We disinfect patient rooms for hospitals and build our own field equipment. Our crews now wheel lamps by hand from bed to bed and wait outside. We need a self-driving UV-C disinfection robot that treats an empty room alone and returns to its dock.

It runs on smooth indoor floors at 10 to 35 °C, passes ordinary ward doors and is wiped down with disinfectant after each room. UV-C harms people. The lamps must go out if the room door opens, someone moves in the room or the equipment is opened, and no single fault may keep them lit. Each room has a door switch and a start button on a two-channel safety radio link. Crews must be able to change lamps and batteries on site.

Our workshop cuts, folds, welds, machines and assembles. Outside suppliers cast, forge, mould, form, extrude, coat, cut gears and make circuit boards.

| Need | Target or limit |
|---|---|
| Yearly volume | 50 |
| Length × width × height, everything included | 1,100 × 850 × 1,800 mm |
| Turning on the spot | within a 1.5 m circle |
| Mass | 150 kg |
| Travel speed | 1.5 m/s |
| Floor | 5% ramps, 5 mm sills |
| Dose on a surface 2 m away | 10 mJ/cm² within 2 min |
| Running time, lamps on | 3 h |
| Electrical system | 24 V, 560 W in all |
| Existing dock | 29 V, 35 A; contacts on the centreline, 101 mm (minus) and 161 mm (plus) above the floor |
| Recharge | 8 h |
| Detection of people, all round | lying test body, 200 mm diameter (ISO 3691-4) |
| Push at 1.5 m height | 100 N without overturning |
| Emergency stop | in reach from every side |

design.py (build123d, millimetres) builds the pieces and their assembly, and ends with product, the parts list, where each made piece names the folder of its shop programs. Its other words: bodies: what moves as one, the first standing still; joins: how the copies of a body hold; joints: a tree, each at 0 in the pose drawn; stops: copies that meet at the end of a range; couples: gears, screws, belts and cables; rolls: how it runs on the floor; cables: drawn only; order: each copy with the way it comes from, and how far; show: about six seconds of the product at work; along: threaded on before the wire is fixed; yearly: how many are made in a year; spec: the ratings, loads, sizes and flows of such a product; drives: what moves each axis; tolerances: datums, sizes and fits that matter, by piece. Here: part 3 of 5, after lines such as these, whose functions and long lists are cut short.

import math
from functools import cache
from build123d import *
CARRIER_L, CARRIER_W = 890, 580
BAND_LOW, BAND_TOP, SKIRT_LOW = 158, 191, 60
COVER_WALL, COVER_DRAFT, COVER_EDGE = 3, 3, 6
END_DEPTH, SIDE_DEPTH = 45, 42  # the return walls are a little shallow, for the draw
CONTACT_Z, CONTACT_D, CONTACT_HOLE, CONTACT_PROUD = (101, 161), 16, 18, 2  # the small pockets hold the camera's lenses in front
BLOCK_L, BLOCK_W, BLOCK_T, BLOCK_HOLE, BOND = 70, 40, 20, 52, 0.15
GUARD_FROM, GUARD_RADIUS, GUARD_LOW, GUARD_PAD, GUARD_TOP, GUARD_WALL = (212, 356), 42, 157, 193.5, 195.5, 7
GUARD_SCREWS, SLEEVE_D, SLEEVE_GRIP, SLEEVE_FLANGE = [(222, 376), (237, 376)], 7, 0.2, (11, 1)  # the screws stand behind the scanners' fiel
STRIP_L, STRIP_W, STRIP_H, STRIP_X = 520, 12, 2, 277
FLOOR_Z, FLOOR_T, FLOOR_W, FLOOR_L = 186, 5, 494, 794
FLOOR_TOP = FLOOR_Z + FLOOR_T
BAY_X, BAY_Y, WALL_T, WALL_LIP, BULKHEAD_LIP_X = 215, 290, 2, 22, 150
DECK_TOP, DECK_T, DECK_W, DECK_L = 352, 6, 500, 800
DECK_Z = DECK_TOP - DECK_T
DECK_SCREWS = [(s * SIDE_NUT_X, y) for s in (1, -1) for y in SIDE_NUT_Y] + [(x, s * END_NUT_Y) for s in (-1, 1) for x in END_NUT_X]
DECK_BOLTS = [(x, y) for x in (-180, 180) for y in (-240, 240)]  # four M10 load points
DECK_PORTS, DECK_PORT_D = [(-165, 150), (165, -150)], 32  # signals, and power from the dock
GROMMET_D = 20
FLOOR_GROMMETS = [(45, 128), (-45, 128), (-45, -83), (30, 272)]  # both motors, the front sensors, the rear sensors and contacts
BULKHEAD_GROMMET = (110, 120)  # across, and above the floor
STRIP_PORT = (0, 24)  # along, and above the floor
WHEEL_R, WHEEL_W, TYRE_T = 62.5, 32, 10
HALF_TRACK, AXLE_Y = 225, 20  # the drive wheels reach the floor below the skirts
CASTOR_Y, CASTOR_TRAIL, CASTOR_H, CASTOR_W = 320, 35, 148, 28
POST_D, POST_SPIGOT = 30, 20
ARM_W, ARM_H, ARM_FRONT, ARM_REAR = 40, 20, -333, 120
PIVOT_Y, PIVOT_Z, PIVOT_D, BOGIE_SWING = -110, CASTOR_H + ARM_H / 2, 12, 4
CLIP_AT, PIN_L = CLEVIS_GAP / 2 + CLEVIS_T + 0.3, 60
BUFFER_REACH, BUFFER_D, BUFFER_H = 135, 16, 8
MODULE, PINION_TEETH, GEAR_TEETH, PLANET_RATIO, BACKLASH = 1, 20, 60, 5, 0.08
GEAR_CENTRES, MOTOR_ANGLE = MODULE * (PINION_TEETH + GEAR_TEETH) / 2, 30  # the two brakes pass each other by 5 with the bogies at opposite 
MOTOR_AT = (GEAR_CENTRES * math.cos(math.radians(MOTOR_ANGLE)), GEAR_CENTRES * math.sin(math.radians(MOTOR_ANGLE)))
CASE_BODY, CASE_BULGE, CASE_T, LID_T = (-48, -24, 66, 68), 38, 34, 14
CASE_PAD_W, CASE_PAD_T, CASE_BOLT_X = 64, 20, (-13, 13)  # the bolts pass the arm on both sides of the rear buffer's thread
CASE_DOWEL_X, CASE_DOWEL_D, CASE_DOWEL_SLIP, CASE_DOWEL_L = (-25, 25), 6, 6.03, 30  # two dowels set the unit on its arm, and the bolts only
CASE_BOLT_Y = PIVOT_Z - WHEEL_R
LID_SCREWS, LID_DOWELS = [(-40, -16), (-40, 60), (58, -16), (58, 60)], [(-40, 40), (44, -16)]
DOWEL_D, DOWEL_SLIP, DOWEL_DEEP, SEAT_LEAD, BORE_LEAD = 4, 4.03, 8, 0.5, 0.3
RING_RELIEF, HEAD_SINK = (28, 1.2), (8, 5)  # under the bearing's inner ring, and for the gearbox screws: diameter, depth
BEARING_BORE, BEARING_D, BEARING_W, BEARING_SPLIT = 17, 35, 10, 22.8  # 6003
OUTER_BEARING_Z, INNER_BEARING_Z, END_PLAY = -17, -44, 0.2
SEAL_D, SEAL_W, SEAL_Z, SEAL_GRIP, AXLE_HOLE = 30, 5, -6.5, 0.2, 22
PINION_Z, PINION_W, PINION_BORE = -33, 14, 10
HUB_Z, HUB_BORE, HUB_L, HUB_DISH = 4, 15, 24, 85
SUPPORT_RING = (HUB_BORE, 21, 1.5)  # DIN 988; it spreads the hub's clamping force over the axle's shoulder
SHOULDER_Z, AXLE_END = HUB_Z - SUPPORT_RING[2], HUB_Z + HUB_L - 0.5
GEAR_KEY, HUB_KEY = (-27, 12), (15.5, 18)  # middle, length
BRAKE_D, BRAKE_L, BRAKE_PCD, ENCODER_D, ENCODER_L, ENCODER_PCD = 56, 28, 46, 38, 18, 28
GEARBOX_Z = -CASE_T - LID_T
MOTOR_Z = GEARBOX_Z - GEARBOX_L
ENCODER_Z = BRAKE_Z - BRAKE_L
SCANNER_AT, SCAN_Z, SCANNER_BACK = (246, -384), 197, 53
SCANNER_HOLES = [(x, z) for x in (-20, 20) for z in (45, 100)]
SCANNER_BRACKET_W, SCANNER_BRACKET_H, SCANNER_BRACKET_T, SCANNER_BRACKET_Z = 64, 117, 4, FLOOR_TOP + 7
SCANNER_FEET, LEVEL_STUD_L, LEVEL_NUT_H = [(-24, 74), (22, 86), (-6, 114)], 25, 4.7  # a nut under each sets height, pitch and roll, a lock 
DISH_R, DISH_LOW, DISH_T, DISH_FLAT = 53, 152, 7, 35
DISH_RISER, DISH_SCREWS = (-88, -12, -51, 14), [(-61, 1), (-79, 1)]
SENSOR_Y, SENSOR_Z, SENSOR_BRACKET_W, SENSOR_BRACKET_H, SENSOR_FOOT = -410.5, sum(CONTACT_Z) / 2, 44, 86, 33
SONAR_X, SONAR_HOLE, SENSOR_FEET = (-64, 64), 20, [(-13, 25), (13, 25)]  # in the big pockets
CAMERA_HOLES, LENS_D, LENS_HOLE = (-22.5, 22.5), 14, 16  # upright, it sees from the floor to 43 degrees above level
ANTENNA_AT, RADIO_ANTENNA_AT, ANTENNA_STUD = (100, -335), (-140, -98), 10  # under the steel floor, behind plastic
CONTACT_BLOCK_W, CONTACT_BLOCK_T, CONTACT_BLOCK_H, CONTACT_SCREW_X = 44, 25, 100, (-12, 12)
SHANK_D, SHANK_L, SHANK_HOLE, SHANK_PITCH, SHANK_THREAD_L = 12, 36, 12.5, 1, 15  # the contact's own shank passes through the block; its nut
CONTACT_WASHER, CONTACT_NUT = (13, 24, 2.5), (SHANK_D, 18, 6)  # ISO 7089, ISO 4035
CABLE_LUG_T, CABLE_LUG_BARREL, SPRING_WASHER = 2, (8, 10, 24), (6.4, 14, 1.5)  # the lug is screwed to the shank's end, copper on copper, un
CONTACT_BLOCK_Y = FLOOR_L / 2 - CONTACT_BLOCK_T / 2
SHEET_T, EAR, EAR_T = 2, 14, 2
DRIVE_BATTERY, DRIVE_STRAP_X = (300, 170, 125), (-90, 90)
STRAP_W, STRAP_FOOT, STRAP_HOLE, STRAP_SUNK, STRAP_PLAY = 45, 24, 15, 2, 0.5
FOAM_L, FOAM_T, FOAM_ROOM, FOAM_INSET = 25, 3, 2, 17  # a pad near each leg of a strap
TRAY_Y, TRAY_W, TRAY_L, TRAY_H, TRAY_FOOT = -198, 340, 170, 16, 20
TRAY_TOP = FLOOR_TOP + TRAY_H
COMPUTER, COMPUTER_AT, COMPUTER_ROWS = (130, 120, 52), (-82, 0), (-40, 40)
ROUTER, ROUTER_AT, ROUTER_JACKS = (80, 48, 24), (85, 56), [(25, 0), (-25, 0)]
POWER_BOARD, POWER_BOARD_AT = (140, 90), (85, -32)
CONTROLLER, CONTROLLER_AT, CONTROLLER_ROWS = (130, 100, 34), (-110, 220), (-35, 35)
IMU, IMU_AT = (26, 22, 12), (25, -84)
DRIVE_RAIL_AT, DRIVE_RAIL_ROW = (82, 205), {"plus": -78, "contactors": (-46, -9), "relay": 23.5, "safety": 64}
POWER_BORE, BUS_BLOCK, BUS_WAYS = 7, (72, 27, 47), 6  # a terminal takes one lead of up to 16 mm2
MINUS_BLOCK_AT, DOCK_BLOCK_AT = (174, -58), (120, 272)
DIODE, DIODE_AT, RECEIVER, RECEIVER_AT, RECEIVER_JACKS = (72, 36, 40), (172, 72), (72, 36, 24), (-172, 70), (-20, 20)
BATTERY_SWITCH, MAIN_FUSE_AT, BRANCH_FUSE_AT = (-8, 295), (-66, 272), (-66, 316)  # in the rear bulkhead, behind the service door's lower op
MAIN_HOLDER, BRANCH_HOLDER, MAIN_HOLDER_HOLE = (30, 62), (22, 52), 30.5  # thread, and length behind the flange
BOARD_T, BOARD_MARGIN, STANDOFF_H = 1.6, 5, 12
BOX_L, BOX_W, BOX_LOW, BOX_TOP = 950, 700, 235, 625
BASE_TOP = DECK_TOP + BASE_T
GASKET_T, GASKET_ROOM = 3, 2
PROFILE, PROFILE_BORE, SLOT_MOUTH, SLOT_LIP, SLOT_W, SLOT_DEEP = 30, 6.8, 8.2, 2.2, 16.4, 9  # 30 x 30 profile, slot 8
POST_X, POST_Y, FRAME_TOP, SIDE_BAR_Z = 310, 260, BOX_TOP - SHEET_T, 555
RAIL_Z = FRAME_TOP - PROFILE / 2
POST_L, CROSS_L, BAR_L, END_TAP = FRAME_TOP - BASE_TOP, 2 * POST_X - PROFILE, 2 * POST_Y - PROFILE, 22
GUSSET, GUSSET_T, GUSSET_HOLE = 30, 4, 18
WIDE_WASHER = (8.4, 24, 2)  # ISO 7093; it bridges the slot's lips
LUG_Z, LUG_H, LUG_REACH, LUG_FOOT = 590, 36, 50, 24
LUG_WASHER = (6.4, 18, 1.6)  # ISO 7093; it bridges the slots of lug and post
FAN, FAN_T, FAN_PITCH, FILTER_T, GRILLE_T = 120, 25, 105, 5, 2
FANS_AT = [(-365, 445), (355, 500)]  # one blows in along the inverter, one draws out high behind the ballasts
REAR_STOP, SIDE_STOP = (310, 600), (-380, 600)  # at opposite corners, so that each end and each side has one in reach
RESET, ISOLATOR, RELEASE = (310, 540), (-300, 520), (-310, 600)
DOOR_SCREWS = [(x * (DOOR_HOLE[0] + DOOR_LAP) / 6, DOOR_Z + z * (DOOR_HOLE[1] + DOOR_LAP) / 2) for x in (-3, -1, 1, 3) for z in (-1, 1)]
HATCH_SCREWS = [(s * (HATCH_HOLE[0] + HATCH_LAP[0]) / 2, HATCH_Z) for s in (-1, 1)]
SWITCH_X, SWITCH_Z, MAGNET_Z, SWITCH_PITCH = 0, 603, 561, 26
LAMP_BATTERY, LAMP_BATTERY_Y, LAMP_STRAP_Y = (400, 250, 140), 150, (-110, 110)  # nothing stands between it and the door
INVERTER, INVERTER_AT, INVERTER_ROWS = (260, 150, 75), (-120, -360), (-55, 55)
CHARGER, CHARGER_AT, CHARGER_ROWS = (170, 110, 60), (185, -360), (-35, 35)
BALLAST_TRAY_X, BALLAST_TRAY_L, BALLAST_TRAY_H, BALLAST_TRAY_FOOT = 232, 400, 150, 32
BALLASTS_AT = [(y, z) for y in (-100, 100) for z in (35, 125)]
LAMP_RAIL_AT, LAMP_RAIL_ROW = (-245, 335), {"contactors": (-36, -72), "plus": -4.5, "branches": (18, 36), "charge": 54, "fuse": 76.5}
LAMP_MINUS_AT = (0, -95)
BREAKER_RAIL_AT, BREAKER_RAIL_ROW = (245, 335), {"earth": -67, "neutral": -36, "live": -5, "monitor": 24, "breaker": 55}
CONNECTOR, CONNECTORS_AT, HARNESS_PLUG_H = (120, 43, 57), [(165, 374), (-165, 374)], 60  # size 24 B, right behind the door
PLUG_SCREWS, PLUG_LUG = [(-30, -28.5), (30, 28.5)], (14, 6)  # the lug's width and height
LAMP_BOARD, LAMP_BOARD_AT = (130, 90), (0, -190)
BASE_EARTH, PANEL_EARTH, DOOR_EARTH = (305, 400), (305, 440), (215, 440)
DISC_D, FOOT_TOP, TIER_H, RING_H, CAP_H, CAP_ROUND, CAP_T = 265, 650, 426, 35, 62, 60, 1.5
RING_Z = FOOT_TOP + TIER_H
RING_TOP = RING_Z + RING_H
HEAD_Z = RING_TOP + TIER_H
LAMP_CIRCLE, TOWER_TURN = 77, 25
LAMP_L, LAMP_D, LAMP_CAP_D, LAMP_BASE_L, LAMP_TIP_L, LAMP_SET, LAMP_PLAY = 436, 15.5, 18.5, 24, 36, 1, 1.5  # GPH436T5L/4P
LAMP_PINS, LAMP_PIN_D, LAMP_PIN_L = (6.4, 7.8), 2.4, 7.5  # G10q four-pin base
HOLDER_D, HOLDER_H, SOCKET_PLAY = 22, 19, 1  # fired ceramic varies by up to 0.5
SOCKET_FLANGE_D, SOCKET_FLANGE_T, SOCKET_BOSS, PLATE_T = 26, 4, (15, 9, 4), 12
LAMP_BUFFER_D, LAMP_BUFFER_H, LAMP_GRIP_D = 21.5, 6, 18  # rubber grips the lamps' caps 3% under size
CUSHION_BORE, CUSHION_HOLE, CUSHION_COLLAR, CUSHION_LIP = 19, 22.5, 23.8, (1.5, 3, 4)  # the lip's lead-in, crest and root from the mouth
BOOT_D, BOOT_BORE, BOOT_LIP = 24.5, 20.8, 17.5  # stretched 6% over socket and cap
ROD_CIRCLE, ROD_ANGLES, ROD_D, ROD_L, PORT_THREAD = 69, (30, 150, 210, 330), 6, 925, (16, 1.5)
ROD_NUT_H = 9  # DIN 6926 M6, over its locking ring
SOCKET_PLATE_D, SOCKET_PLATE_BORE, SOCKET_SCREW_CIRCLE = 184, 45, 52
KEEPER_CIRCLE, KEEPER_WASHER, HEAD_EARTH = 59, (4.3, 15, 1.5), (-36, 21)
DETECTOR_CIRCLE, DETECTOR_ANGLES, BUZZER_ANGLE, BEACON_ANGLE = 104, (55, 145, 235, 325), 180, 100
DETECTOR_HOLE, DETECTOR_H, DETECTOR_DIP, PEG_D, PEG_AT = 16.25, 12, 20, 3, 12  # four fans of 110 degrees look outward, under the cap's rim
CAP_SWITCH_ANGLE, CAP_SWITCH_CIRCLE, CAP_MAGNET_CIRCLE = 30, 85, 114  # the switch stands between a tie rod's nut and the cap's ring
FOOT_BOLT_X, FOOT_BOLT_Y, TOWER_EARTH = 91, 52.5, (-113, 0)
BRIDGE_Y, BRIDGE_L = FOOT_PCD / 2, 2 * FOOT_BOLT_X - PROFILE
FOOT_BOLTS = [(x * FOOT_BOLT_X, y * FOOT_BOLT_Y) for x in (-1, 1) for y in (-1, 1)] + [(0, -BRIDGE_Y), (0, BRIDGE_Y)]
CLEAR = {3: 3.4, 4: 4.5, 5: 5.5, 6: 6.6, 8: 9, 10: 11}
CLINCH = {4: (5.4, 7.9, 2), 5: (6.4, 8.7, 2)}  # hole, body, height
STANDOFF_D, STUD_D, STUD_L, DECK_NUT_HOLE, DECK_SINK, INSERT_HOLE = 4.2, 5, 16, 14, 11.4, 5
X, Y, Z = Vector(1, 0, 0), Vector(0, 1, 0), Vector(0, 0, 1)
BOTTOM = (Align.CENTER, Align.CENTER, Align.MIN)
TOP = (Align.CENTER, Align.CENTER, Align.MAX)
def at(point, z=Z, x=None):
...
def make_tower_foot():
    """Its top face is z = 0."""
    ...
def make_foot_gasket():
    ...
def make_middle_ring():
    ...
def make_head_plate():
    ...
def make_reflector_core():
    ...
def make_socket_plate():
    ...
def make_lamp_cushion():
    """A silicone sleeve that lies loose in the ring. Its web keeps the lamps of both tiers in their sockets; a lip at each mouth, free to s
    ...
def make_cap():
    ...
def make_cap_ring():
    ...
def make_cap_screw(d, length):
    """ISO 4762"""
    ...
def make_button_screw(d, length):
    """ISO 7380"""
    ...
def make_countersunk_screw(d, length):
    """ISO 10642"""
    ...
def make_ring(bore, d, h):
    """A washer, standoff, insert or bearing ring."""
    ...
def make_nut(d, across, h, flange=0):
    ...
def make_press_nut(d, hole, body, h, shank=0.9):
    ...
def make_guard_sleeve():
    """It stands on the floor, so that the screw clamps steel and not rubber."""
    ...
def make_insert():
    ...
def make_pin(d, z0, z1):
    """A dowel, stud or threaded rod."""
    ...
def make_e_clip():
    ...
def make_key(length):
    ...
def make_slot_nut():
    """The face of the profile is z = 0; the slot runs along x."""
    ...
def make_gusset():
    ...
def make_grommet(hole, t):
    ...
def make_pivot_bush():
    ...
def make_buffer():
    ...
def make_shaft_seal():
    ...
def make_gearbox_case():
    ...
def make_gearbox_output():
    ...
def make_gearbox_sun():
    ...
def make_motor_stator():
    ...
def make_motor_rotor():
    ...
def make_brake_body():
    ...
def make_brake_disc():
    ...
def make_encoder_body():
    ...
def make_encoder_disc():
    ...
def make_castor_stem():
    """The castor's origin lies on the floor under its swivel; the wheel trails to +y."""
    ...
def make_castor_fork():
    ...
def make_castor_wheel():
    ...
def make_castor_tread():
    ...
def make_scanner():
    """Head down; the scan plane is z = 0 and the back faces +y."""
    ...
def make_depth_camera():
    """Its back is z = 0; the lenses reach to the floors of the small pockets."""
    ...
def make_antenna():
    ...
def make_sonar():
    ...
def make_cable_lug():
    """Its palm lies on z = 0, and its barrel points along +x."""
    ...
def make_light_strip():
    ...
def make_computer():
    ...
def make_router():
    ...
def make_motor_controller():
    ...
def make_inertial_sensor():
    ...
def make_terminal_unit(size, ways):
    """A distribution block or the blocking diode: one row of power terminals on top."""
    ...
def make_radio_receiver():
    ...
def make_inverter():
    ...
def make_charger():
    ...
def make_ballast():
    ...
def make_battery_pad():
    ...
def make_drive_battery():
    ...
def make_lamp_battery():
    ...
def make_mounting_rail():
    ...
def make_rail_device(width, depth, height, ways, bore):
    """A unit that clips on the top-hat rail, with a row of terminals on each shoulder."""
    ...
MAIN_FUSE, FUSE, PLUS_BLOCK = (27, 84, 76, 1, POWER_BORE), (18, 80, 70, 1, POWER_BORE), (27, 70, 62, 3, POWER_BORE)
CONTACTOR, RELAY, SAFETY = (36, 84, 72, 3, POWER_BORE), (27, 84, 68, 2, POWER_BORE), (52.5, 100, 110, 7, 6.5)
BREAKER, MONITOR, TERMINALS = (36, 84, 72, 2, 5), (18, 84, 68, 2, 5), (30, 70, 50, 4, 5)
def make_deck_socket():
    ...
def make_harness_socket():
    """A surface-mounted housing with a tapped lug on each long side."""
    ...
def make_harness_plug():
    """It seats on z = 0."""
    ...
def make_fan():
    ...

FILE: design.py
@cache
def make_finger_guard():
    with BuildPart() as guard:
        with BuildSketch():
            for r in range(57, 0, -8):
                Circle(r + 1)
                if r > 1:
                    Circle(r - 1, mode=Mode.SUBTRACT)
            for angle in (45, -45):
                Rectangle(FAN_PITCH * math.sqrt(2), 3, rotation=angle)
            with Locations(*corners(FAN_PITCH, FAN_PITCH)):
                Circle(5)
                Circle(CLEAR[4] / 2, mode=Mode.SUBTRACT)
        extrude(amount=GRILLE_T)
    return guard.part


@cache
def make_fan_filter():
    with BuildPart() as guard:
        with BuildSketch():
            RectangleRounded(FAN + 4, FAN + 4, 6)
        extrude(amount=FILTER_T)
        with BuildSketch():
            with GridLocations(0, 9, 1, 11):
                SlotOverall(92, 6)
        extrude(amount=FILTER_T, mode=Mode.SUBTRACT)
        holes(level(FILTER_T), corners(FAN_PITCH, FAN_PITCH), CLEAR[4], FILTER_T)
    return guard.part


BARREL = [(0, -14), (11, -14), (11, 0)]  # M22 x 1 through the panel


@cache
def make_stop_button():
    return round_part([*BARREL, (15, 0), (15, 10), (11, 12), (11, 18), (20, 20, 1), (20, 32, 7), (0, 32)])


def make_reset_button():
    return round_part([*BARREL, (15, 0), (15, 9, 2), (11, 9), (11, 11, 1), (0, 11)])


@cache
def make_isolator_knob():
    with BuildPart() as knob:
        add(round_part([*BARREL, (24, 0), (24, 8, 3), (0, 8)]))
        extrude(level(8) * span(-5, -22, 5, 22, 4), 16)
    return knob.part


def make_release_button():
    """The button lies 4 down in its collar, so that nothing that brushes past can press it."""
    return round_part([*BARREL, (15, 0), (15, 15, 1), (12, 15), (12, 9), (11, 9), (11, 11, 1), (0, 11)])


@cache
def make_fuse_holder(d, length):
    """Its flange lies on the panel; the fuse comes out with the cap in front, and both terminals are at the back."""
    r = d / 2
    return round_part([(0, -length), (r - 1, -length), (r - 1, -14), (r, -14), (r, 0), (r + 3, 0), (r + 3, 3), (r - 1, 3), (r - 1, 20, 2), (0, 20)])


@cache
def make_switch_body(width, height):
    """The contact block behind the panel, with its nut."""
    with BuildPart() as body:
        with Locations((0, 0, -SHEET_T)):
            Cylinder(15, 13, align=TOP)
        extrude(level(-SHEET_T - 13) * span(-width / 2, -height / 2, width / 2, height / 2, 3), -30)
        holes(level(-SHEET_T), [(0, 0)], 22, 13)
    return body.part


@cache
def make_door_sensor(below):
    """A coded switch or its magnet, screwed on from z = 0."""
    with BuildPart() as sensor:
        extrude(span(-20, -below, 20, 7, 2), 13)
        holes(level(9), [(s * SWITCH_PITCH / 2, 0) for s in (-1, 1)], 4, 9)
    return sensor.part


@cache
def make_lamp():
    """The face of the pin base is z = 0."""
    cap, glass = LAMP_CAP_D / 2, LAMP_D / 2
    with BuildPart() as lamp:
        add(round_part([(0, 0), (cap, 0), (cap, LAMP_BASE_L), (glass, LAMP_BASE_L), (glass, LAMP_L - LAMP_TIP_L), (cap, LAMP_L - LAMP_TIP_L), (cap, LAMP_L), (0, LAMP_L)]))
        with Locations(*corners(*LAMP_PINS)):
            Cylinder(LAMP_PIN_D / 2, LAMP_PIN_L, align=TOP)
    return lamp.part


@cache
def make_lamp_socket():
    """The face of the disc that carries it is z = 0."""
    r, flange = HOLDER_D / 2, SOCKET_FLANGE_T - PLATE_T
    with BuildPart() as socket:
        add(round_part([(0, -PLATE_T), (SOCKET_FLANGE_D / 2, -PLATE_T), (SOCKET_FLANGE_D / 2, flange), (r, flange), (r, HOLDER_H), (LAMP_CAP_D / 2 + 0.15, HOLDER_H),
                        (LAMP_CAP_D / 2 + 0.15, LAMP_SET), (0, LAMP_SET)]))
        with BuildSketch(level(-PLATE_T)):
            SlotOverall(*SOCKET_BOSS[:2])  # the lead's boss
        extrude(amount=-SOCKET_BOSS[2])
        holes(level(LAMP_SET), corners(*LAMP_PINS), LAMP_PIN_D, LAMP_PIN_L + 1)
    return socket.part


@cache
def make_socket_boot():
    """It stands on the foot and closes round the lamp's cap, so that nothing runs into the socket or past it."""
    r, bore, lip, mouth = BOOT_D / 2, BOOT_BORE / 2, BOOT_LIP / 2, CUSHION_BORE / 2
    return round_part([(bore, 0), (r, 0), (r, HOLDER_H + 1), (mouth + 1, HOLDER_H + 4), (mouth, HOLDER_H + 4), (lip, HOLDER_H + 2.5), (lip, HOLDER_H + 1.5),
                       (mouth, HOLDER_H), (bore, HOLDER_H)])


@cache
def make_head_unit(dome):
    """A buzzer or warning light with an M16 x 1.5 barrel, screwed in from below."""
    return round_part([(0, -1.5 - dome), (6, -1.5 - dome, min(dome, 6) - 0.2), (6, -1.5), (9.5, -1.5), (9.5, 0), (8, 0), (8, 20), (0, 20)])


@cache
def make_motion_detector():
    """A right-angle head that looks along +x with its back to the lamps; a peg beside its barrel clocks it."""
    way = Vector(math.cos(math.radians(DETECTOR_DIP)), 0, -math.sin(math.radians(DETECTOR_DIP)))
    with BuildPart() as detector:
        extrude(span(-10, -10, PEG_AT + 4, 10, 6), -DETECTOR_H)
        fillet(detector.faces().sort_by(Axis.Z)[0].edges(), 2)
        add(at((PEG_AT, 0, -4.5), way) * round_part([(0, 0), (3.8, 0), (3.8, 7.5, 3), (0, 7.5)]))
        Cylinder(PORT_THREAD[0] / 2, 20, align=BOTTOM)
        with Locations((PEG_AT, 0)):
            Cylinder(PEG_D / 2 - 0.15, 4, align=BOTTOM)
    return detector.part


# ================================================================ where the copies stand
def up(points, z, way=Z):
    return [at((x, y, z), way, X) for x, y in points]


def on(frames, places):
    return [frame * place for frame in frames for place in places]


HERE, HALF_TURN = Location(), Rot(0, 0, 180)
ENDS = [HERE, HALF_TURN]
SIDES = (1, -1)  # left, right

END_COVER = at((0, END_RIM_Y, 0), -Y, X)
SIDE_COVER = at((CARRIER_W / 2 - SIDE_DEPTH, 0, 0), X, Y)
BLOCKS = [at((x, y, FLOOR_Z), Z, Y * math.copysign(1, y)) for x, y in END_BLOCKS] + [at((x, y, FLOOR_Z), Z, X * math.copysign(1, x)) for x, y in SIDE_BLOCKS]
STRIP_Z = BAND_TOP + (CARRIER_W / 2 - STRIP_X) * math.tan(math.radians(COVER_DRAFT)) + BOND
STRIPS = [Location((s * STRIP_X, AXLE_Y, STRIP_Z), (0, s * COVER_DRAFT, 0)) for s in SIDES]
SIDE_WALLS = on(ENDS, [Pos(BAY_X, 0, FLOOR_TOP)])
BULKHEADS = on(ENDS, [Pos(0, -BAY_Y, FLOOR_TOP)])
PIVOTS = [Pos(s * HALF_TRACK, PIVOT_Y, PIVOT_Z) for s in SIDES]
UNITS = [at((s * (HALF_TRACK - ARM_W / 2), AXLE_Y, WHEEL_R), s * X, s * Y) for s in SIDES]
AXLES = on(UNITS, [Rot(0, 0, MOTOR_ANGLE)])
MOTORS = on(UNITS, [Pos(*MOTOR_AT)])
PINIONS = on(MOTORS, [Rot(0, 0, MOTOR_ANGLE + 180 / PINION_TEETH)])
BEARINGS = on(UNITS, [Pos(0, 0, OUTER_BEARING_Z), Pos(0, 0, INNER_BEARING_Z)])
CASTOR_POINTS = [(s * HALF_TRACK, y) for y in (-CASTOR_Y, CASTOR_Y) for s in SIDES]
CASTORS = up(CASTOR_POINTS, 0)
BRACES = [at(Vector(x, y, FLOOR_Z) + way * POST_D / 2, Z.cross(way), way) for x, y in CASTOR_POINTS[2:] for way in (-Y, -X * math.copysign(1, x))]
CASTOR_WHEELS = on(CASTORS, [at((0, CASTOR_TRAIL, WHEEL_R), X)])
SCANNERS = on(ENDS, [Location((*SCANNER_AT, 0), (0, 0, SCANNER_TURN))])
SENSOR_BRACKETS = on(ENDS, [at((x, SENSOR_Y, FLOOR_Z), -Z, -X) for x in SONAR_X]) + [at((0, SENSOR_Y, FLOOR_Z), -Z, -X)]
SONARS = on(ENDS, [at((x, SENSOR_Y, SENSOR_Z), -Y) for x in SONAR_X])
CONTACTS = [at((0, FLOOR_L / 2, z), Y, X) for z in CONTACT_Z]
CABLE_LUGS = on(CONTACTS, [at((0, 0, -SHANK_L), -Z, X)])
TRAY = Pos(0, TRAY_Y, 0)
BATTERY_PADS = ([Pos(x, AXLE_Y + s * (DRIVE_BATTERY[1] / 2 - FOAM_INSET), FLOOR_TOP + DRIVE_BATTERY[2] - STRAP_SUNK) for x in DRIVE_STRAP_X for s in SIDES]
                + [Location((s * (LAMP_BATTERY[1] / 2 - FOAM_INSET), LAMP_BATTERY_Y + y, BASE_TOP + LAMP_BATTERY[2] - STRAP_SUNK), (0, 0, 90)) for y in LAMP_STRAP_Y for s in SIDES])

DRIVE_RAIL, DOCK_BLOCK, LAMP_MINUS_BLOCK = Pos(*DRIVE_RAIL_AT, FLOOR_TOP), Pos(*DOCK_BLOCK_AT, FLOOR_TOP), Pos(*LAMP_MINUS_AT, BASE_TOP)
MINUS_BLOCK, BLOCKING_DIODE, RADIO = [Location((*p, FLOOR_TOP), (0, 0, 90)) for p in (MINUS_BLOCK_AT, DIODE_AT, RECEIVER_AT)]
LAMP_RAIL, BREAKER_RAIL, LAMP_PACK, *CONNECTORS = [Location((*p, BASE_TOP), (0, 0, 90)) for p in (LAMP_RAIL_AT, BREAKER_RAIL_AT, (0, LAMP_BATTERY_Y), *CONNECTORS_AT)]
BALLAST_TRAYS = on(ENDS, [Pos(BALLAST_TRAY_X, 0, BASE_TOP)])
BALLASTS = on(BALLAST_TRAYS, [at((0, y, z), -X, -Y) for y, z in BALLASTS_AT])
POST_SIGNS = [(x, y) for x in (-1, 1) for y in (-1, 1)]
FRAME_SCREWS = ([at((x * (FOOT_BOLT_X + PROFILE / 2), y * BRIDGE_Y, RAIL_Z), x * X) for x, y in POST_SIGNS]
                + [at((x * FOOT_BOLT_X, y * (POST_Y + PROFILE / 2), RAIL_Z), y * Y) for x, y in POST_SIGNS]
                + [at((x * (POST_X + PROFILE / 2), y * POST_Y, RAIL_Z), x * X) for x, y in POST_SIGNS]
                + [at((x * POST_X, y * (POST_Y + PROFILE / 2), SIDE_BAR_Z), y * Y) for x, y in POST_SIGNS])
FOOT_BOLT_SEATS = up(FOOT_BOLTS, FRAME_TOP - PROFILE, -Z)
GUSSET_Z = SIDE_BAR_Z - PROFILE / 2
GUSSETS = [at((x * POST_X, y * BAR_L / 2, GUSSET_Z), y * X, -y * Y) for x, y in POST_SIGNS]
BAR_SLOTS = [at((x * POST_X, y * (BAR_L / 2 - GUSSET_HOLE), GUSSET_Z), -Z, Y) for x, y in POST_SIGNS]
POST_SLOTS = [at((x * POST_X, y * BAR_L / 2, GUSSET_Z - GUSSET_HOLE), -y * Y, Z) for x, y in POST_SIGNS]
LUG_SLOTS = [at((x * POST_X, y * (POST_Y + PROFILE / 2), LUG_Z), y * Y, Z) for x, y in POST_SIGNS]
LUGS = [at((x * (BOX_W / 2 - SHEET_T), y * (POST_Y + PROFILE / 2), LUG_Z), -x * y * Z, -x * X) for x, y in POST_SIGNS]
FRONT_PANEL = Pos(0, -BOX_L / 2, 0)


def on_rear(points, out=0, way=Y):
    return [at((x, BOX_L / 2 + out, z), way, -way.Y * X) for x, z in points]


def on_bulkhead(points, out=0, way=Y):
    return on_rear(points, BAY_Y + WALL_T - BOX_L / 2 + out, way)


def on_far_side(points, out=0, way=-X):
    return [at((-BOX_W / 2 - out, y, z), way, Y) for y, z in points]


STOPS = on_rear([REAR_STOP]) + on_far_side([SIDE_STOP])
DOOR_OUT = GASKET_ROOM + SHEET_T
DOOR = at((0, BOX_L / 2 + DOOR_OUT, 0), -Y, X)
TOWER = Rot(0, 0, TOWER_TURN)
HEAD_TOP = HEAD_Z + PLATE_T


def in_tower(points, z, way=Z):
    return on([TOWER], up(points, z, way))


SOCKETS = in_tower(LAMPS, FOOT_TOP) + in_tower(LAMPS, HEAD_Z, -Z)
SOCKET_PLATE = TOWER * Pos(0, 0, FOOT_TOP - PLATE_T - SHEET_T)
DETECTORS = [TOWER * Location((*p, HEAD_Z), (0, 0, a)) for p, a in zip(DETECTOR_PORTS, DETECTOR_ANGLES)]
CAP_SWITCH, CAP_MAGNET = [TOWER * Location((*turned((r, 0), CAP_SWITCH_ANGLE), z), (0, 0, CAP_SWITCH_ANGLE + 90))
                          for r, z in ((CAP_SWITCH_CIRCLE, HEAD_TOP), (CAP_MAGNET_CIRCLE, HEAD_TOP + SHEET_T))]
LAMP_BUFFERS = [p for z in (RING_Z, HEAD_Z) for p in in_tower(LAMPS, z - HOLDER_H - LAMP_BUFFER_H)]

if __name__ == "__main__":
    assembly = Compound(children=[
        Pos(0, 0, FLOOR_Z) * make_chassis_floor(),  # Chassis floor-1
        *[p * make_chassis_side() for p in SIDE_WALLS],  # Chassis side
        BULKHEADS[0] * make_bulkhead(),  # Bulkhead-1
        BULKHEADS[1] * make_rear_bulkhead(),  # Rear bulkhead-1
        *[Pos(s * HALF_TRACK, PIVOT_Y, FLOOR_Z) * make_clevis() for s in SIDES],  # Clevis
        *[p * make_castor_post() for p in up(CASTOR_POINTS[2:], CASTOR_H)],  # Castor post
        *[p * make_post_brace() for p in BRACES],  # Post brace
        *[p * make_press_nut(5, *CLINCH[5]) for p in up(DECK_SCREWS, DECK_Z - WALL_T, -Z)],  # Wall nut
        *[p * make_grommet(GROMMET_D, FLOOR_T) for p in up(FLOOR_GROMMETS, FLOOR_Z)],  # Floor grommet
        *[p * make_grommet(GROMMET_D, WALL_T) for p in on(BULKHEADS, [at((BULKHEAD_GROMMET[0], 0, BULKHEAD_GROMMET[1]), -Y)])],  # Bulkhead grommet
        *[p * make_grommet(10, WALL_T) for p in on(SIDE_WALLS, [at((0, *STRIP_PORT), -X)])],  # Side grommet
        Pos(0, 0, DECK_Z) * make_deck(),  # Deck-1
        *[p * make_countersunk_screw(5, 12) for p in up(DECK_SCREWS, DECK_TOP - 0.1)],  # Deck screw
        *[p * make_press_nut(10, DECK_NUT_HOLE, 20, 6, 5) for p in up(DECK_BOLTS, DECK_Z, -Z)],  # Deck nut
        Pos(*DECK_PORTS[0], DECK_TOP) * make_deck_socket(),  # Deck socket-1
        Pos(*DECK_PORTS[1], DECK_TOP) * make_deck_socket(),  # Deck power socket-1
        *[p * make_nut(DECK_PORT_D, 38, 6) for p in up(DECK_PORTS, DECK_Z, -Z)],  # Deck socket nut

        *[p * make_bogie_arm() for p in PIVOTS],  # Bogie arm
        *[p * make_pivot_bush() for p in on(PIVOTS, [at((s * ARM_W / 2, 0, 0), s * X) for s in SIDES])],  # Pivot bush
        *[p * make_pivot_pin() for p in on(PIVOTS, [at((0, 0, 0), X)])],  # Pivot pin
        *[p * make_e_clip() for p in on(PIVOTS, [at((s * CLIP_AT, 0, 0), s * X, Z) for s in SIDES])],  # Pivot clip
        *[p * make_buffer() for p in on(PIVOTS, up([(0, -BUFFER_REACH), (0, BUFFER_REACH)], ARM_H / 2))],  # Bogie buffer
        *[p * make_gear_case() for p in UNITS],  # Gear case
        *[p * make_cap_screw(8, 60) for p in on(UNITS, up([(x, CASE_BOLT_Y) for x in CASE_BOLT_X], ARM_W + 1.6))],  # Case bolt
        *[p * make_ring(8.4, 16, 1.6) for p in on(UNITS, up([(x, CASE_BOLT_Y) for x in CASE_BOLT_X], ARM_W))],  # Case washer
        *[p * make_pin(CASE_DOWEL_D, 0, CASE_DOWEL_L) for p in on(UNITS, up([(x, CASE_BOLT_Y) for x in CASE_DOWEL_X], -CASE_PAD_T))],  # Case dowel
        *[p * make_shaft_seal() for p in on(UNITS, [Pos(0, 0, SEAL_Z)])],  # Shaft seal
        *[p * make_ring(BEARING_SPLIT, BEARING_D, BEARING_W) for p in BEARINGS],  # Axle bearing outer ring
        *[p * make_ring(BEARING_BORE, BEARING_SPLIT, BEARING_W) for p in BEARINGS],  # Axle bearing inner ring
        *[p * make_axle() for p in AXLES],  # Axle
        *[p * make_key(GEAR_KEY[1]) for p in on(AXLES, [at((KEYWAYS[0][0], 0, GEAR_KEY[0]), X, Z)])],  # Gear key
        *[p * make_key(HUB_KEY[1]) for p in on(AXLES, [at((KEYWAYS[1][0], 0, HUB_KEY[0]), X, Z)])],  # Hub key
        *[p * make_gear_wheel() for p in AXLES],  # Gear wheel
        *[p * make_ring(*SUPPORT_RING) for p in on(UNITS, [Pos(0, 0, SHOULDER_Z)])],  # Support ring
        *[p * make_wheel_hub() for p in AXLES],  # Wheel hub
        *[p * make_tyre() for p in AXLES],  # Tyre
        *[p * make_ring(6.6, 28, 3) for p in on(UNITS, [Pos(0, 0, HUB_Z + HUB_L)])],  # Hub washer
        *[p * make_button_screw(6, 16) for p in on(UNITS, [Pos(0, 0, HUB_Z + HUB_L + 3)])],  # Hub screw with thread lock
        *[p * make_gear_cover() for p in UNITS],  # Gear cover
        *[p * make_pin(DOWEL_D, 0, 2 * DOWEL_DEEP) for p in on(UNITS, up(LID_DOWELS, -CASE_T - DOWEL_DEEP))],  # Cover dowel
        *[p * make_cap_screw(5, 25) for p in on(UNITS, up(LID_SCREWS, GEARBOX_Z, -Z))],  # Gear cover screw
        *[p * make_gearbox_case() for p in MOTORS],  # Gearbox case
        *[p * make_gearbox_output() for p in PINIONS],  # Gearbox output
        *[p * make_gearbox_sun() for p in MOTORS],  # Gearbox sun
        *[p * make_cap_screw(4, 16) for p in on(MOTORS, up(GEARBOX_SCREWS, -CASE_T - HEAD_SINK[1]))],  # Gearbox screw
        *[p * make_pinion() for p in PINIONS],  # Pinion
        *[p * make_ring(4.3, 15, 1.5) for p in on(MOTORS, [Pos(0, 0, PINION_Z + PINION_W)])],  # Pinion washer
        *[p * make_button_screw(4, 10) for p in on(MOTORS, [Pos(0, 0, PINION_Z + PINION_W + 1.5)])],  # Pinion screw with thread lock
        *[p * make_motor_stator() for p in MOTORS],  # Motor stator
        *[p * make_motor_rotor() for p in MOTORS],  # Motor rotor
        *[p * make_cap_screw(4, 16) for p in on(MOTORS, up(MOTOR_SCREWS, MOTOR_Z - 8, -Z))],  # Motor screw
        *[p * make_brake_body() for p in MOTORS],  # Brake body
        *[p * make_brake_disc() for p in MOTORS],  # Brake disc
        *[p * make_cap_screw(4, 35) for p in on(MOTORS, up(BRAKE_SCREWS, ENCODER_Z, -Z))],  # Brake screw
        *[p * make_encoder_body() for p in MOTORS],  # Encoder body
        *[p * make_encoder_disc() for p in MOTORS],  # Encoder disc
        *[p * make_cap_screw(3, 25) for p in on(MOTORS, up(ENCODER_SCREWS, ENCODER_Z - ENCODER_L, -Z))],  # Encoder screw
        *[p * make_castor_stem() for p in CASTORS],  # Castor stem
        *[p * make_castor_fork() for p in CASTORS],  # Castor fork
        *[p * make_castor_wheel() for p in CASTOR_WHEELS],  # Castor wheel
        *[p * make_castor_tread() for p in CASTOR_WHEELS],  # Castor tread

        END_COVER * make_front_cover(),  # Front cover-1
        HALF_TURN * END_COVER * make_rear_cover(),  # Rear cover-1
        SIDE_COVER * make_left_cover(),  # Left cover-1
        HALF_TURN * SIDE_COVER * make_right_cover(),  # Right cover-1
        *[p * make_cover_block() for p in BLOCKS],  # Cover block
        *[p * make_insert() for p in BLOCKS],  # Block insert
        *[p * make_button_screw(4, 12) for p in up(END_BLOCKS + SIDE_BLOCKS, FLOOR_TOP)],  # Block screw
        *[p * make_light_strip() for p in STRIPS],  # LED light strip
        *[p * make_corner_guard() for p in ENDS],  # Corner guard
        *[p * make_guard_sleeve() for p in up(opposite(GUARD_SCREWS), GUARD_PAD)],  # Guard sleeve
        *[p * make_button_screw(5, 8) for p in up(opposite(GUARD_SCREWS), GUARD_PAD + SLEEVE_FLANGE[1])],  # Corner guard screw
        *[p * make_scanner_guard() for p in on(ENDS, [Pos(*SCANNER_AT, DISH_LOW)])],  # Scanner guard
        *[p * make_button_screw(4, 16) for p in up(opposite(shifted(DISH_SCREWS, SCANNER_AT)), FLOOR_TOP)],  # Guard screw
        *[p * make_scanner() for p in on(SCANNERS, [Pos(0, 0, SCAN_Z)])],  # Safety laser scanner
        *[p * make_scanner_bracket() for p in on(SCANNERS, [Pos(0, 0, SCANNER_BRACKET_Z)])],  # Scanner bracket
        *[p * make_button_screw(5, 12) for p in on(SCANNERS, [at((x, SCANNER_BACK + SCANNER_BRACKET_T, SCAN_Z + z), Y) for x, z in SCANNER_HOLES])],  # Upright screw
        *[p * make_pin(STUD_D, 0, LEVEL_STUD_L) for p in up(SCANNER_STUDS, FLOOR_Z)],  # Levelling stud
        *[p * make_nut(5, 8, LEVEL_NUT_H) for p in up(SCANNER_STUDS, SCANNER_BRACKET_Z - LEVEL_NUT_H)],  # Levelling nut
        *[p * make_nut(5, 8, 6, 11.8) for p in up(SCANNER_STUDS, SCANNER_BRACKET_Z + SCANNER_BRACKET_T)],  # Bracket lock nut
        *[p * make_sensor_bracket() for p in SENSOR_BRACKETS],  # Sensor bracket
        at((0, SENSOR_Y, SENSOR_Z), -Y, Z) * make_depth_camera(),  # Depth camera-1
        *[at((0, SENSOR_Y + SHEET_T, SENSOR_Z + z), Y) * make_button_screw(3, 6) for z in CAMERA_HOLES],  # Camera screw
        *[p * make_sonar() for p in SONARS],  # Ultrasonic sensor
        *[p * make_nut(18, 24, 4) for p in on(SONARS, [at((0, 0, -SHEET_T), -Z)])],  # Sensor nut
        *[p * make_antenna() for p in up(ANTENNAS, FLOOR_Z)],  # Antenna
        *[p * make_nut(ANTENNA_STUD, 14, 4) for p in up(ANTENNAS, FLOOR_TOP)],  # Antenna nut
        Pos(0, CONTACT_BLOCK_Y, FLOOR_Z) * make_contact_block(),  # Contact block-1
        *[p * make_button_screw(5, 16) for p in up(CONTACT_SCREWS, FLOOR_TOP)],  # Contact block screw
        *[p * make_charging_contact() for p in CONTACTS],  # Charging contact
        *[p * make_ring(*CONTACT_WASHER) for p in on(CONTACTS, [at((0, 0, -CONTACT_BLOCK_T), -Z)])],  # Contact washer
        *[p * make_nut(*CONTACT_NUT) for p in on(CONTACTS, [at((0, 0, -CONTACT_BLOCK_T - CONTACT_WASHER[2]), -Z)])],  # Contact nut
        *[p * make_cable_lug() for p in CABLE_LUGS],  # Cable lug
        *[p * make_ring(*SPRING_WASHER) for p in on(CABLE_LUGS, [Pos(0, 0, CABLE_LUG_T)])],  # Conical washer
        *[p * make_button_screw(6, 16) for p in on(CABLE_LUGS, [Pos(0, 0, CABLE_LUG_T + SPRING_WASHER[2])])],  # Terminal screw

        Pos(0, AXLE_Y, FLOOR_TOP) * make_drive_battery(),  # Drive battery-1
        *[Location((x, AXLE_Y, FLOOR_TOP), (0, 0, 90)) * make_drive_battery_strap() for x in DRIVE_STRAP_X],  # Drive battery strap
        *[p * make_battery_pad() for p in BATTERY_PADS],  # Battery pad
        TRAY * Pos(0, 0, FLOOR_TOP) * make_electronics_tray(),  # Electronics tray-1
        *[p * make_press_nut(4, *CLINCH[4]) for p in on([TRAY], up(TRAY_NUTS, TRAY_TOP - SHEET_T, -Z))],  # Tray nut
        *[p * make_ring(3, STANDOFF_D, STANDOFF_H) for p in on([TRAY], up(TRAY_STANDOFFS, TRAY_TOP - SHEET_T)) + up(BASE_STANDOFFS, DECK_TOP)],  # Standoff
        TRAY * Pos(*COMPUTER_AT, TRAY_TOP) * make_computer(),  # Computer-1
        TRAY * Pos(*ROUTER_AT, TRAY_TOP) * make_router(),  # Wireless router-1
        *[p * make_button_screw(4, 8) for p in on([TRAY], up(TRAY_NUTS, TRAY_TOP + EAR_T))],  # Tray screw
        TRAY * Pos(*POWER_BOARD_AT, TRAY_TOP - SHEET_T + STANDOFF_H) * make_power_board(),  # Power board-1
        *[p * make_button_screw(3, 6) for p in on([TRAY], up(TRAY_STANDOFFS, TRAY_TOP - SHEET_T + STANDOFF_H + BOARD_T)) + up(BASE_STANDOFFS, DECK_TOP + STANDOFF_H + BOARD_T)],  # Board screw
        Location((*CONTROLLER_AT, FLOOR_TOP), (0, 0, 180)) * make_motor_controller(),  # Motor controller-1
        Pos(*IMU_AT, FLOOR_TOP) * make_inertial_sensor(),  # Inertial sensor-1
        *[p * make_terminal_unit(BUS_BLOCK, BUS_WAYS) for p in (MINUS_BLOCK, DOCK_BLOCK, LAMP_MINUS_BLOCK)],  # Distribution block
        BLOCKING_DIODE * make_terminal_unit(DIODE, 2),  # Blocking diode-1
        RADIO * make_radio_receiver(),  # Safety radio receiver-1
        *[p * make_isolator_knob() for p in on_bulkhead([BATTERY_SWITCH])],  # Battery switch knob
        *[p * make_switch_body(48, 48) for p in on_bulkhead([BATTERY_SWITCH])],  # Battery switch
        *[p * make_fuse_holder(*MAIN_HOLDER) for p in on_bulkhead([MAIN_FUSE_AT])],  # Drive main fuse
        *[p * make_nut(MAIN_HOLDER[0], 36, 5) for p in on_bulkhead([MAIN_FUSE_AT], -WALL_T, -Y)],  # Main holder nut
        *[p * make_fuse_holder(*BRANCH_HOLDER) for p in on_bulkhead([BRANCH_FUSE_AT])],  # Drive branch fuse
        *[p * make_nut(BRANCH_HOLDER[0], 27, 5) for p in on_bulkhead([BRANCH_FUSE_AT], -WALL_T, -Y)],  # Branch holder nut
        *[p * make_button_screw(5, 8) for p in up(SENSOR_SCREWS, FLOOR_Z - SHEET_T, -Z) + up(FLANGE_SCREWS, FLOOR_TOP + SHEET_T) + up(DRIVE_RAIL_SCREWS, FLOOR_TOP + 1)],  # Floor screw with thread lock
        *[p * make_mounting_rail() for p in (DRIVE_RAIL, LAMP_RAIL, BREAKER_RAIL)],  # Mounting rail
        *[rail * Pos(row["plus"], 0) * make_rail_device(*PLUS_BLOCK) for rail, row in ((DRIVE_RAIL, DRIVE_RAIL_ROW), (LAMP_RAIL, LAMP_RAIL_ROW))],  # Plus distribution block
        *[rail * Pos(x, 0) * make_rail_device(*CONTACTOR) for rail, row in ((DRIVE_RAIL, DRIVE_RAIL_ROW), (LAMP_RAIL, LAMP_RAIL_ROW)) for x in row["contactors"]],  # Contactor
        DRIVE_RAIL * Pos(DRIVE_RAIL_ROW["relay"], 0) * make_rail_device(*RELAY),  # Charge relay-1
        DRIVE_RAIL * Pos(DRIVE_RAIL_ROW["safety"], 0) * make_rail_device(*SAFETY),  # Safety controller-1

        Pos(0, 0, DECK_TOP) * make_base_plate(),  # Base plate-1
        *[p * make_ring(10.5, 20, 2) for p in up(DECK_BOLTS, BASE_TOP)],  # Deck washer
        *[p * make_cap_screw(10, 20) for p in up(DECK_BOLTS, BASE_TOP + 2)],  # Deck bolt
        *[p * make_pin(STUD_D, 0, STUD_L) for p in up(BASE_STUDS + RAIL_STUDS, DECK_TOP)],  # Base stud
        *[p * make_nut(5, 8, 6, 11.8) for p in up(BASE_STUDS, BASE_TOP + SHEET_T) + up(RAIL_STUDS, BASE_TOP + 1)],  # Flange lock nut
        *[p * make_pin(STUD_D, 0, STUD_L) for p in up([BASE_EARTH], DECK_TOP) + on_rear([PANEL_EARTH], 0, -Y) + on_rear([DOOR_EARTH], DOOR_OUT, -Y)],  # Earth stud
        *[p * make_nut(5, 8, 6, 11.8) for p in up([BASE_EARTH], BASE_TOP) + on_rear([PANEL_EARTH], -SHEET_T, -Y) + on_rear([DOOR_EARTH], GASKET_ROOM, -Y)],  # Earth nut
        LAMP_PACK * make_lamp_battery(),  # Lamp battery-1
        *[Pos(0, LAMP_BATTERY_Y + y, BASE_TOP) * make_lamp_battery_strap() for y in LAMP_STRAP_Y],  # Lamp battery strap
        Pos(*INVERTER_AT, BASE_TOP) * make_inverter(),  # Inverter-1
        Pos(*CHARGER_AT, BASE_TOP) * make_charger(),  # Charger-1
        *[p * make_ballast_tray() for p in BALLAST_TRAYS],  # Ballast tray
        *[p * make_press_nut(4, *CLINCH[4]) for p in on(BALLAST_TRAYS, [at((SHEET_T, y, z), X) for y, z in BALLAST_SCREWS])],  # Ballast nut
        *[p * make_ballast() for p in BALLASTS],  # Ballast
        *[p * make_button_screw(4, 8) for p in on(BALLAST_TRAYS, [at((-EAR_T, y, z), -X) for y, z in BALLAST_SCREWS])],  # Ballast screw
        LAMP_RAIL * Pos(LAMP_RAIL_ROW["fuse"], 0) * make_rail_device(*MAIN_FUSE),  # Main fuse-1
        *[LAMP_RAIL * Pos(x, 0) * make_rail_device(*FUSE) for x in LAMP_RAIL_ROW["branches"]],  # Branch fuse
        LAMP_RAIL * Pos(LAMP_RAIL_ROW["charge"], 0) * make_rail_device(*FUSE),  # Charge fuse-1
        *[BREAKER_RAIL * Pos(BREAKER_RAIL_ROW[pole], 0) * make_rail_device(*TERMINALS) for pole in ("live", "neutral")],  # Terminal strip
        BREAKER_RAIL * Pos(BREAKER_RAIL_ROW["earth"], 0) * make_rail_device(*TERMINALS),  # Earth terminal strip-1
        BREAKER_RAIL * Pos(BREAKER_RAIL_ROW["monitor"], 0) * make_rail_device(*MONITOR),  # Lamp current monitor-1
        BREAKER_RAIL * Pos(BREAKER_RAIL_ROW["breaker"], 0) * make_rail_device(*BREAKER),  # Mains breaker-1
        *[p * make_harness_socket() for p in CONNECTORS],  # Harness socket
        *[p * make_harness_plug() for p in on(CONNECTORS, [Pos(0, 0, CONNECTOR[2])])],  # Harness plug
        *[p * make_cap_screw(5, 16) for p in on(CONNECTORS, up(PLUG_SCREWS, CONNECTOR[2] + PLUG_LUG[1]))],  # Plug screw
        Pos(*LAMP_BOARD_AT, DECK_TOP + STANDOFF_H) * make_lamp_control_board(),  # Lamp control board-1

        *[p * make_frame_post() for p in up(POSTS, BASE_TOP)],  # Frame post
        *[at((-CROSS_L / 2, s * POST_Y, RAIL_Z), X, Y) * make_cross_rail() for s in (-1, 1)],  # Cross rail
        *[at((s * POST_X, -BAR_L / 2, SIDE_BAR_Z), Y, X) * make_side_bar() for s in (-1, 1)],  # Side bar
        *[at((s * FOOT_BOLT_X, -BAR_L / 2, RAIL_Z), Y, X) * make_tower_bar() for s in (-1, 1)],  # Tower bar
        *[at((-BRIDGE_L / 2, s * BRIDGE_Y, RAIL_Z), X, Y) * make_tower_bridge() for s in (-1, 1)],  # Tower bridge
        *[p * make_ring(*WIDE_WASHER) for p in FRAME_SCREWS + FOOT_BOLT_SEATS],  # Frame washer
        *[p * make_button_screw(8, 50) for p in on(FRAME_SCREWS, [Pos(0, 0, WIDE_WASHER[2])])],  # Frame screw
        *[p * make_gusset() for p in GUSSETS],  # Gusset

        *[p * make_slot_nut() for p in BAR_SLOTS + POST_SLOTS + LUG_SLOTS],  # Slot nut
        *[p * make_button_screw(6, 12) for p in on(BAR_SLOTS + POST_SLOTS, [Pos(0, 0, GUSSET_T)])],  # Gusset screw
        *[p * make_ring(*LUG_WASHER) for p in on(LUG_SLOTS, [Pos(0, 0, SHEET_T)])],  # Lug washer
        *[p * make_button_screw(6, 10) for p in on(LUG_SLOTS, [Pos(0, 0, SHEET_T + LUG_WASHER[2])])],  # Lug screw
        *[p * make_cap_screw(8, 25) for p in up(POSTS, DECK_TOP, -Z)],  # Post screw with thread lock
        HERE * make_hood(),  # Hood-1
        FRONT_PANEL * make_front_panel(),  # Front panel-1
        HALF_TURN * FRONT_PANEL * make_rear_panel(),  # Rear panel-1
        *[p * make_hood_lug() for p in LUGS],  # Hood lug
        *[p * make_side_ledge() for p in on(ENDS, [at((BOX_W / 2 - SHEET_T, 0, BASE_TOP), Z, Y)])],  # Side ledge
        *[p * make_end_ledge() for p in on(ENDS, [Pos(0, SHEET_T - BOX_L / 2, BASE_TOP)])],  # End ledge
        DOOR * make_service_door(),  # Service door-1
        DOOR * Pos(0, 0, SHEET_T) * make_door_gasket(),  # Door gasket-1
        *[p * make_press_nut(4, *CLINCH[4]) for p in on_rear(DOOR_SCREWS + HATCH_SCREWS, -SHEET_T, -Y)],  # Door nut
        *[p * make_button_screw(4, 10) for p in on_rear(DOOR_SCREWS + HATCH_SCREWS + MAGNET_SCREWS, DOOR_OUT) + on_rear(SWITCH_SCREWS)],  # Door screw
        *[p * make_door_sensor(32) for p in on_rear([(SWITCH_X, SWITCH_Z)], -SHEET_T, -Y)],  # Door switch
        *[p * make_door_sensor(7) for p in on_rear([(SWITCH_X, MAGNET_Z)], GASKET_ROOM, -Y)],  # Door magnet
        *[p * make_fan() for p in on_far_side(FANS_AT, -SHEET_T, X)],  # Fan
        *[p * make_finger_guard() for p in on_far_side(FANS_AT, -SHEET_T - FAN_T, X)],  # Finger guard
        *[p * make_nut(4, 7, 5) for p in on_far_side(FAN_SCREWS, -SHEET_T - FAN_T - GRILLE_T, X)],  # Fan lock nut
        *[p * make_fan_filter() for p in on_far_side(FANS_AT)],  # Fan filter
        *[p * make_button_screw(4, 40) for p in on_far_side(FAN_SCREWS, FILTER_T)],  # Fan screw
        *[p * make_stop_button() for p in STOPS],  # Emergency stop button
        *[p * make_reset_button() for p in on_rear([RESET])],  # Reset button
        *[p * make_switch_body(30, 40) for p in STOPS + on_rear([RESET])],  # Contact block with nut
        *[p * make_isolator_knob() for p in on_rear([ISOLATOR])],  # Isolator knob
        *[p * make_switch_body(48, 48) for p in on_rear([ISOLATOR])],  # Isolator switch
        *[p * make_release_button() for p in on_rear([RELEASE])],  # Brake release button
        *[p * make_switch_body(30, 40) for p in on_rear([RELEASE])],  # Brake release switch

        Pos(0, 0, BOX_TOP) * make_foot_gasket(),  # Foot gasket-1
        TOWER * Pos(0, 0, FOOT_TOP) * make_tower_foot(),  # Tower foot-1
        *[p * make_cap_screw(8, 45) for p in on(FOOT_BOLT_SEATS, [Pos(0, 0, WIDE_WASHER[2])])],  # Foot bolt
        *[p * make_button_screw(4, 8) for p in up([TOWER_EARTH], FRAME_TOP, -Z) + in_tower([HEAD_EARTH], HEAD_TOP)],  # Earth screw
        *[TOWER * Pos(0, 0, z) * make_reflector_core() for z in (FOOT_TOP, RING_TOP)],  # Reflector core
        TOWER * Pos(0, 0, RING_Z) * make_middle_ring(),  # Middle ring-1
        TOWER * Pos(0, 0, HEAD_Z) * make_head_plate(),  # Head plate-1
        *[p * make_pin(ROD_D, -ROD_L, 0) for p in in_tower(RODS, FOOT_TOP - PLATE_T + ROD_L)],  # Tie rod
        *[p * make_nut(6, 10, ROD_NUT_H, 14) for p in in_tower(RODS, HEAD_TOP)],  # Tie rod nut
        *[p * make_lamp_socket() for p in SOCKETS],  # Lamp socket
        *[p * make_socket_boot() for p in in_tower(LAMPS, FOOT_TOP)],  # Socket boot
        SOCKET_PLATE * make_socket_plate(),  # Socket plate-1
        SOCKET_PLATE * make_grommet(SOCKET_PLATE_BORE, SHEET_T),  # Plate grommet-1
        *[p * make_button_screw(4, 10) for p in in_tower(SOCKET_SCREWS, FOOT_TOP - PLATE_T - SHEET_T, -Z)],  # Socket plate screw
        *[p * make_ring(*KEEPER_WASHER) for p in in_tower(KEEPERS, HEAD_TOP)],  # Keeper washer
        *[p * make_button_screw(4, 8) for p in in_tower(KEEPERS, HEAD_TOP + KEEPER_WASHER[2])],  # Keeper screw
        *[p * make_lamp() for p in on(SOCKETS, [Pos(0, 0, LAMP_SET)])],  # UV-C lamp
        *[p * make_ring(LAMP_GRIP_D, LAMP_BUFFER_D, LAMP_BUFFER_H) for p in LAMP_BUFFERS],  # Lamp buffer
        *[p * make_lamp_cushion() for p in in_tower(LAMPS, RING_Z)],  # Lamp cushion
        *[p * make_motion_detector() for p in DETECTORS],  # Motion detector
        *[p * make_nut(PORT_THREAD[0], 19, 5) for p in on(DETECTORS, [Pos(0, 0, PLATE_T)])],  # Detector nut
        *[p * make_head_unit(1) for p in in_tower(HEAD_PORTS[:1], HEAD_Z)],  # Buzzer
        *[p * make_head_unit(16) for p in in_tower(HEAD_PORTS[1:], HEAD_Z)],  # Warning light
        Pos(0, 0, HEAD_Z) * make_cap(),  # Cap-1
        TOWER * Pos(0, 0, HEAD_TOP) * make_cap_ring(),  # Cap ring-1
        *[p * make_press_nut(4, *CLINCH[4]) for p in in_tower(CAP_SCREWS, HEAD_TOP + SHEET_T)],  # Cap nut
        *[p * make_button_screw(4, 16) for p in in_tower(CAP_SCREWS, HEAD_Z, -Z)],  # Cap screw
        CAP_SWITCH * make_door_sensor(19),  # Cap switch-1
        *[p * make_button_screw(4, 20) for p in in_tower(CAP_SWITCH_SCREWS, HEAD_Z, -Z)],  # Cap switch screw
        CAP_MAGNET * make_door_sensor(7),  # Cap magnet-1
        *[p * make_button_screw(4, 10) for p in in_tower(CAP_MAGNET_SCREWS, HEAD_TOP, -Z)],  # Cap magnet screw
    ])


# ================================================================ the product
def named(piece, *numbers):
    return [f"{piece}-{k}" for k in numbers]


def first(piece, count, skip=0):
    return named(piece, *range(skip + 1, skip + count + 1))


def of_side(k, **counts):
    """The copies of side k (0 left, 1 right), for pieces that have so many on each side."""
    return [name for piece, count in counts.items() for name in first(piece.replace("_", " "), count, k * count)]


def made(material, finish, **more):
    return {"material": material, "finish": finish, **more}


def bought(name, finish, grams, *threads, **more):
    return {"bought": name, "finish": finish, "grams": grams, **({"threads": [t for some in threads for t in some]} if threads else {}), **more}


def thread(d, pitch, z0, z1, points=((0, 0),), male=False):
    return [{"male": male, "d": d, "pitch": pitch, "from": [x, y, z0], "to": [x, y, z1]} for x, y in points]


STEEL, SHEET_STEEL, ALLOY, SHEET_ALLOY, EXTRUDED = "mild steel S235", "steel DC01", "aluminium 6061-T6", "aluminium 5052-H32", "aluminium 6063-T6"
CHASSIS_GREY, BOX_GREY, COVER_WHITE, TOWER_WHITE, BLACK = "#8f9398 paint", "#bcbcc2 paint", "#d2d2d4 plastic", "#eceeec paint", "black plastic"
MADE = {
    "Chassis floor": made(STEEL, CHASSIS_GREY), "Chassis side": made(SHEET_STEEL, CHASSIS_GREY), "Bulkhead": made(SHEET_STEEL, CHASSIS_GREY),
    "Clevis": made(STEEL, CHASSIS_GREY), "Castor post": made(STEEL, CHASSIS_GREY), "Post brace": made(STEEL, CHASSIS_GREY), "Deck": made(SHEET_ALLOY, "aluminium"),
    "Bogie arm": made(STEEL, "zinc steel"), "Pivot pin": made("stainless steel 303", "stainless steel"),
    "Gear case": made(ALLOY, "aluminium"), "Gear cover": made(ALLOY, "aluminium"), "Axle": made("alloy steel 42CrMo4", "steel"),
    "Gear wheel": made("alloy steel 42CrMo4", "steel"), "Pinion": made("alloy steel 42CrMo4", "steel"),
    "Wheel hub": made(ALLOY, "aluminium"), "Tyre": made("TPU", "black rubber"),
    "Front cover": made("ABS", COVER_WHITE), "Rear cover": made("ABS", COVER_WHITE), "Left cover": made("ABS", COVER_WHITE), "Right cover": made("ABS", COVER_WHITE),
    "Cover block": made("ABS", COVER_WHITE), "Corner guard": made("rubber EPDM", "#30343a rubber"), "Scanner guard": made("acetal (POM)", BLACK),
    "Scanner bracket": made(STEEL, "black paint"), "Sensor bracket": made(SHEET_ALLOY, "aluminium"),
    "Contact block": made("phenolic laminate", BLACK), "Charging contact": made("copper", "nickel"),
    "Drive battery strap": made(STEEL, "zinc steel"), "Lamp battery strap": made(STEEL, "zinc steel"), "Electronics tray": made(SHEET_ALLOY, "aluminium"),
    "Power board": made("FR4", "green"), "Lamp control board": made("FR4", "green"),
    "Base plate": made(SHEET_ALLOY, "aluminium"), "Ballast tray": made(SHEET_ALLOY, "aluminium"),
    **{name: made(EXTRUDED, "aluminium") for name in ("Frame post", "Cross rail", "Side bar", "Tower bar", "Tower bridge")},
    **{name: made(SHEET_ALLOY, BOX_GREY) for name in ("Hood", "Front panel", "Rear panel", "Hood lug", "Service door")},
    "Tower foot": made(ALLOY, TOWER_WHITE), "Middle ring": made(ALLOY, TOWER_WHITE), "Head plate": made(ALLOY, TOWER_WHITE),
    "Reflector core": made(EXTRUDED, "#26282c aluminium"), "Socket plate": made(SHEET_ALLOY, "aluminium"), "Lamp cushion": made("silicone", "#eef2f0 plastic"),
    "Cap": made(SHEET_ALLOY, TOWER_WHITE), "Cap ring": made(SHEET_ALLOY, TOWER_WHITE),
    "Side ledge": made(SHEET_ALLOY, BOX_GREY), "End ledge": made(SHEET_ALLOY, BOX_GREY),
    "Foot gasket": made("foam", "#d8dad8 rubber"), "Door gasket": made("foam", "#d8dad8 rubber"),  # self-adhesive closed-cell silicone sponge
    "Rear bulkhead": made(SHEET_STEEL, CHASSIS_GREY),
}
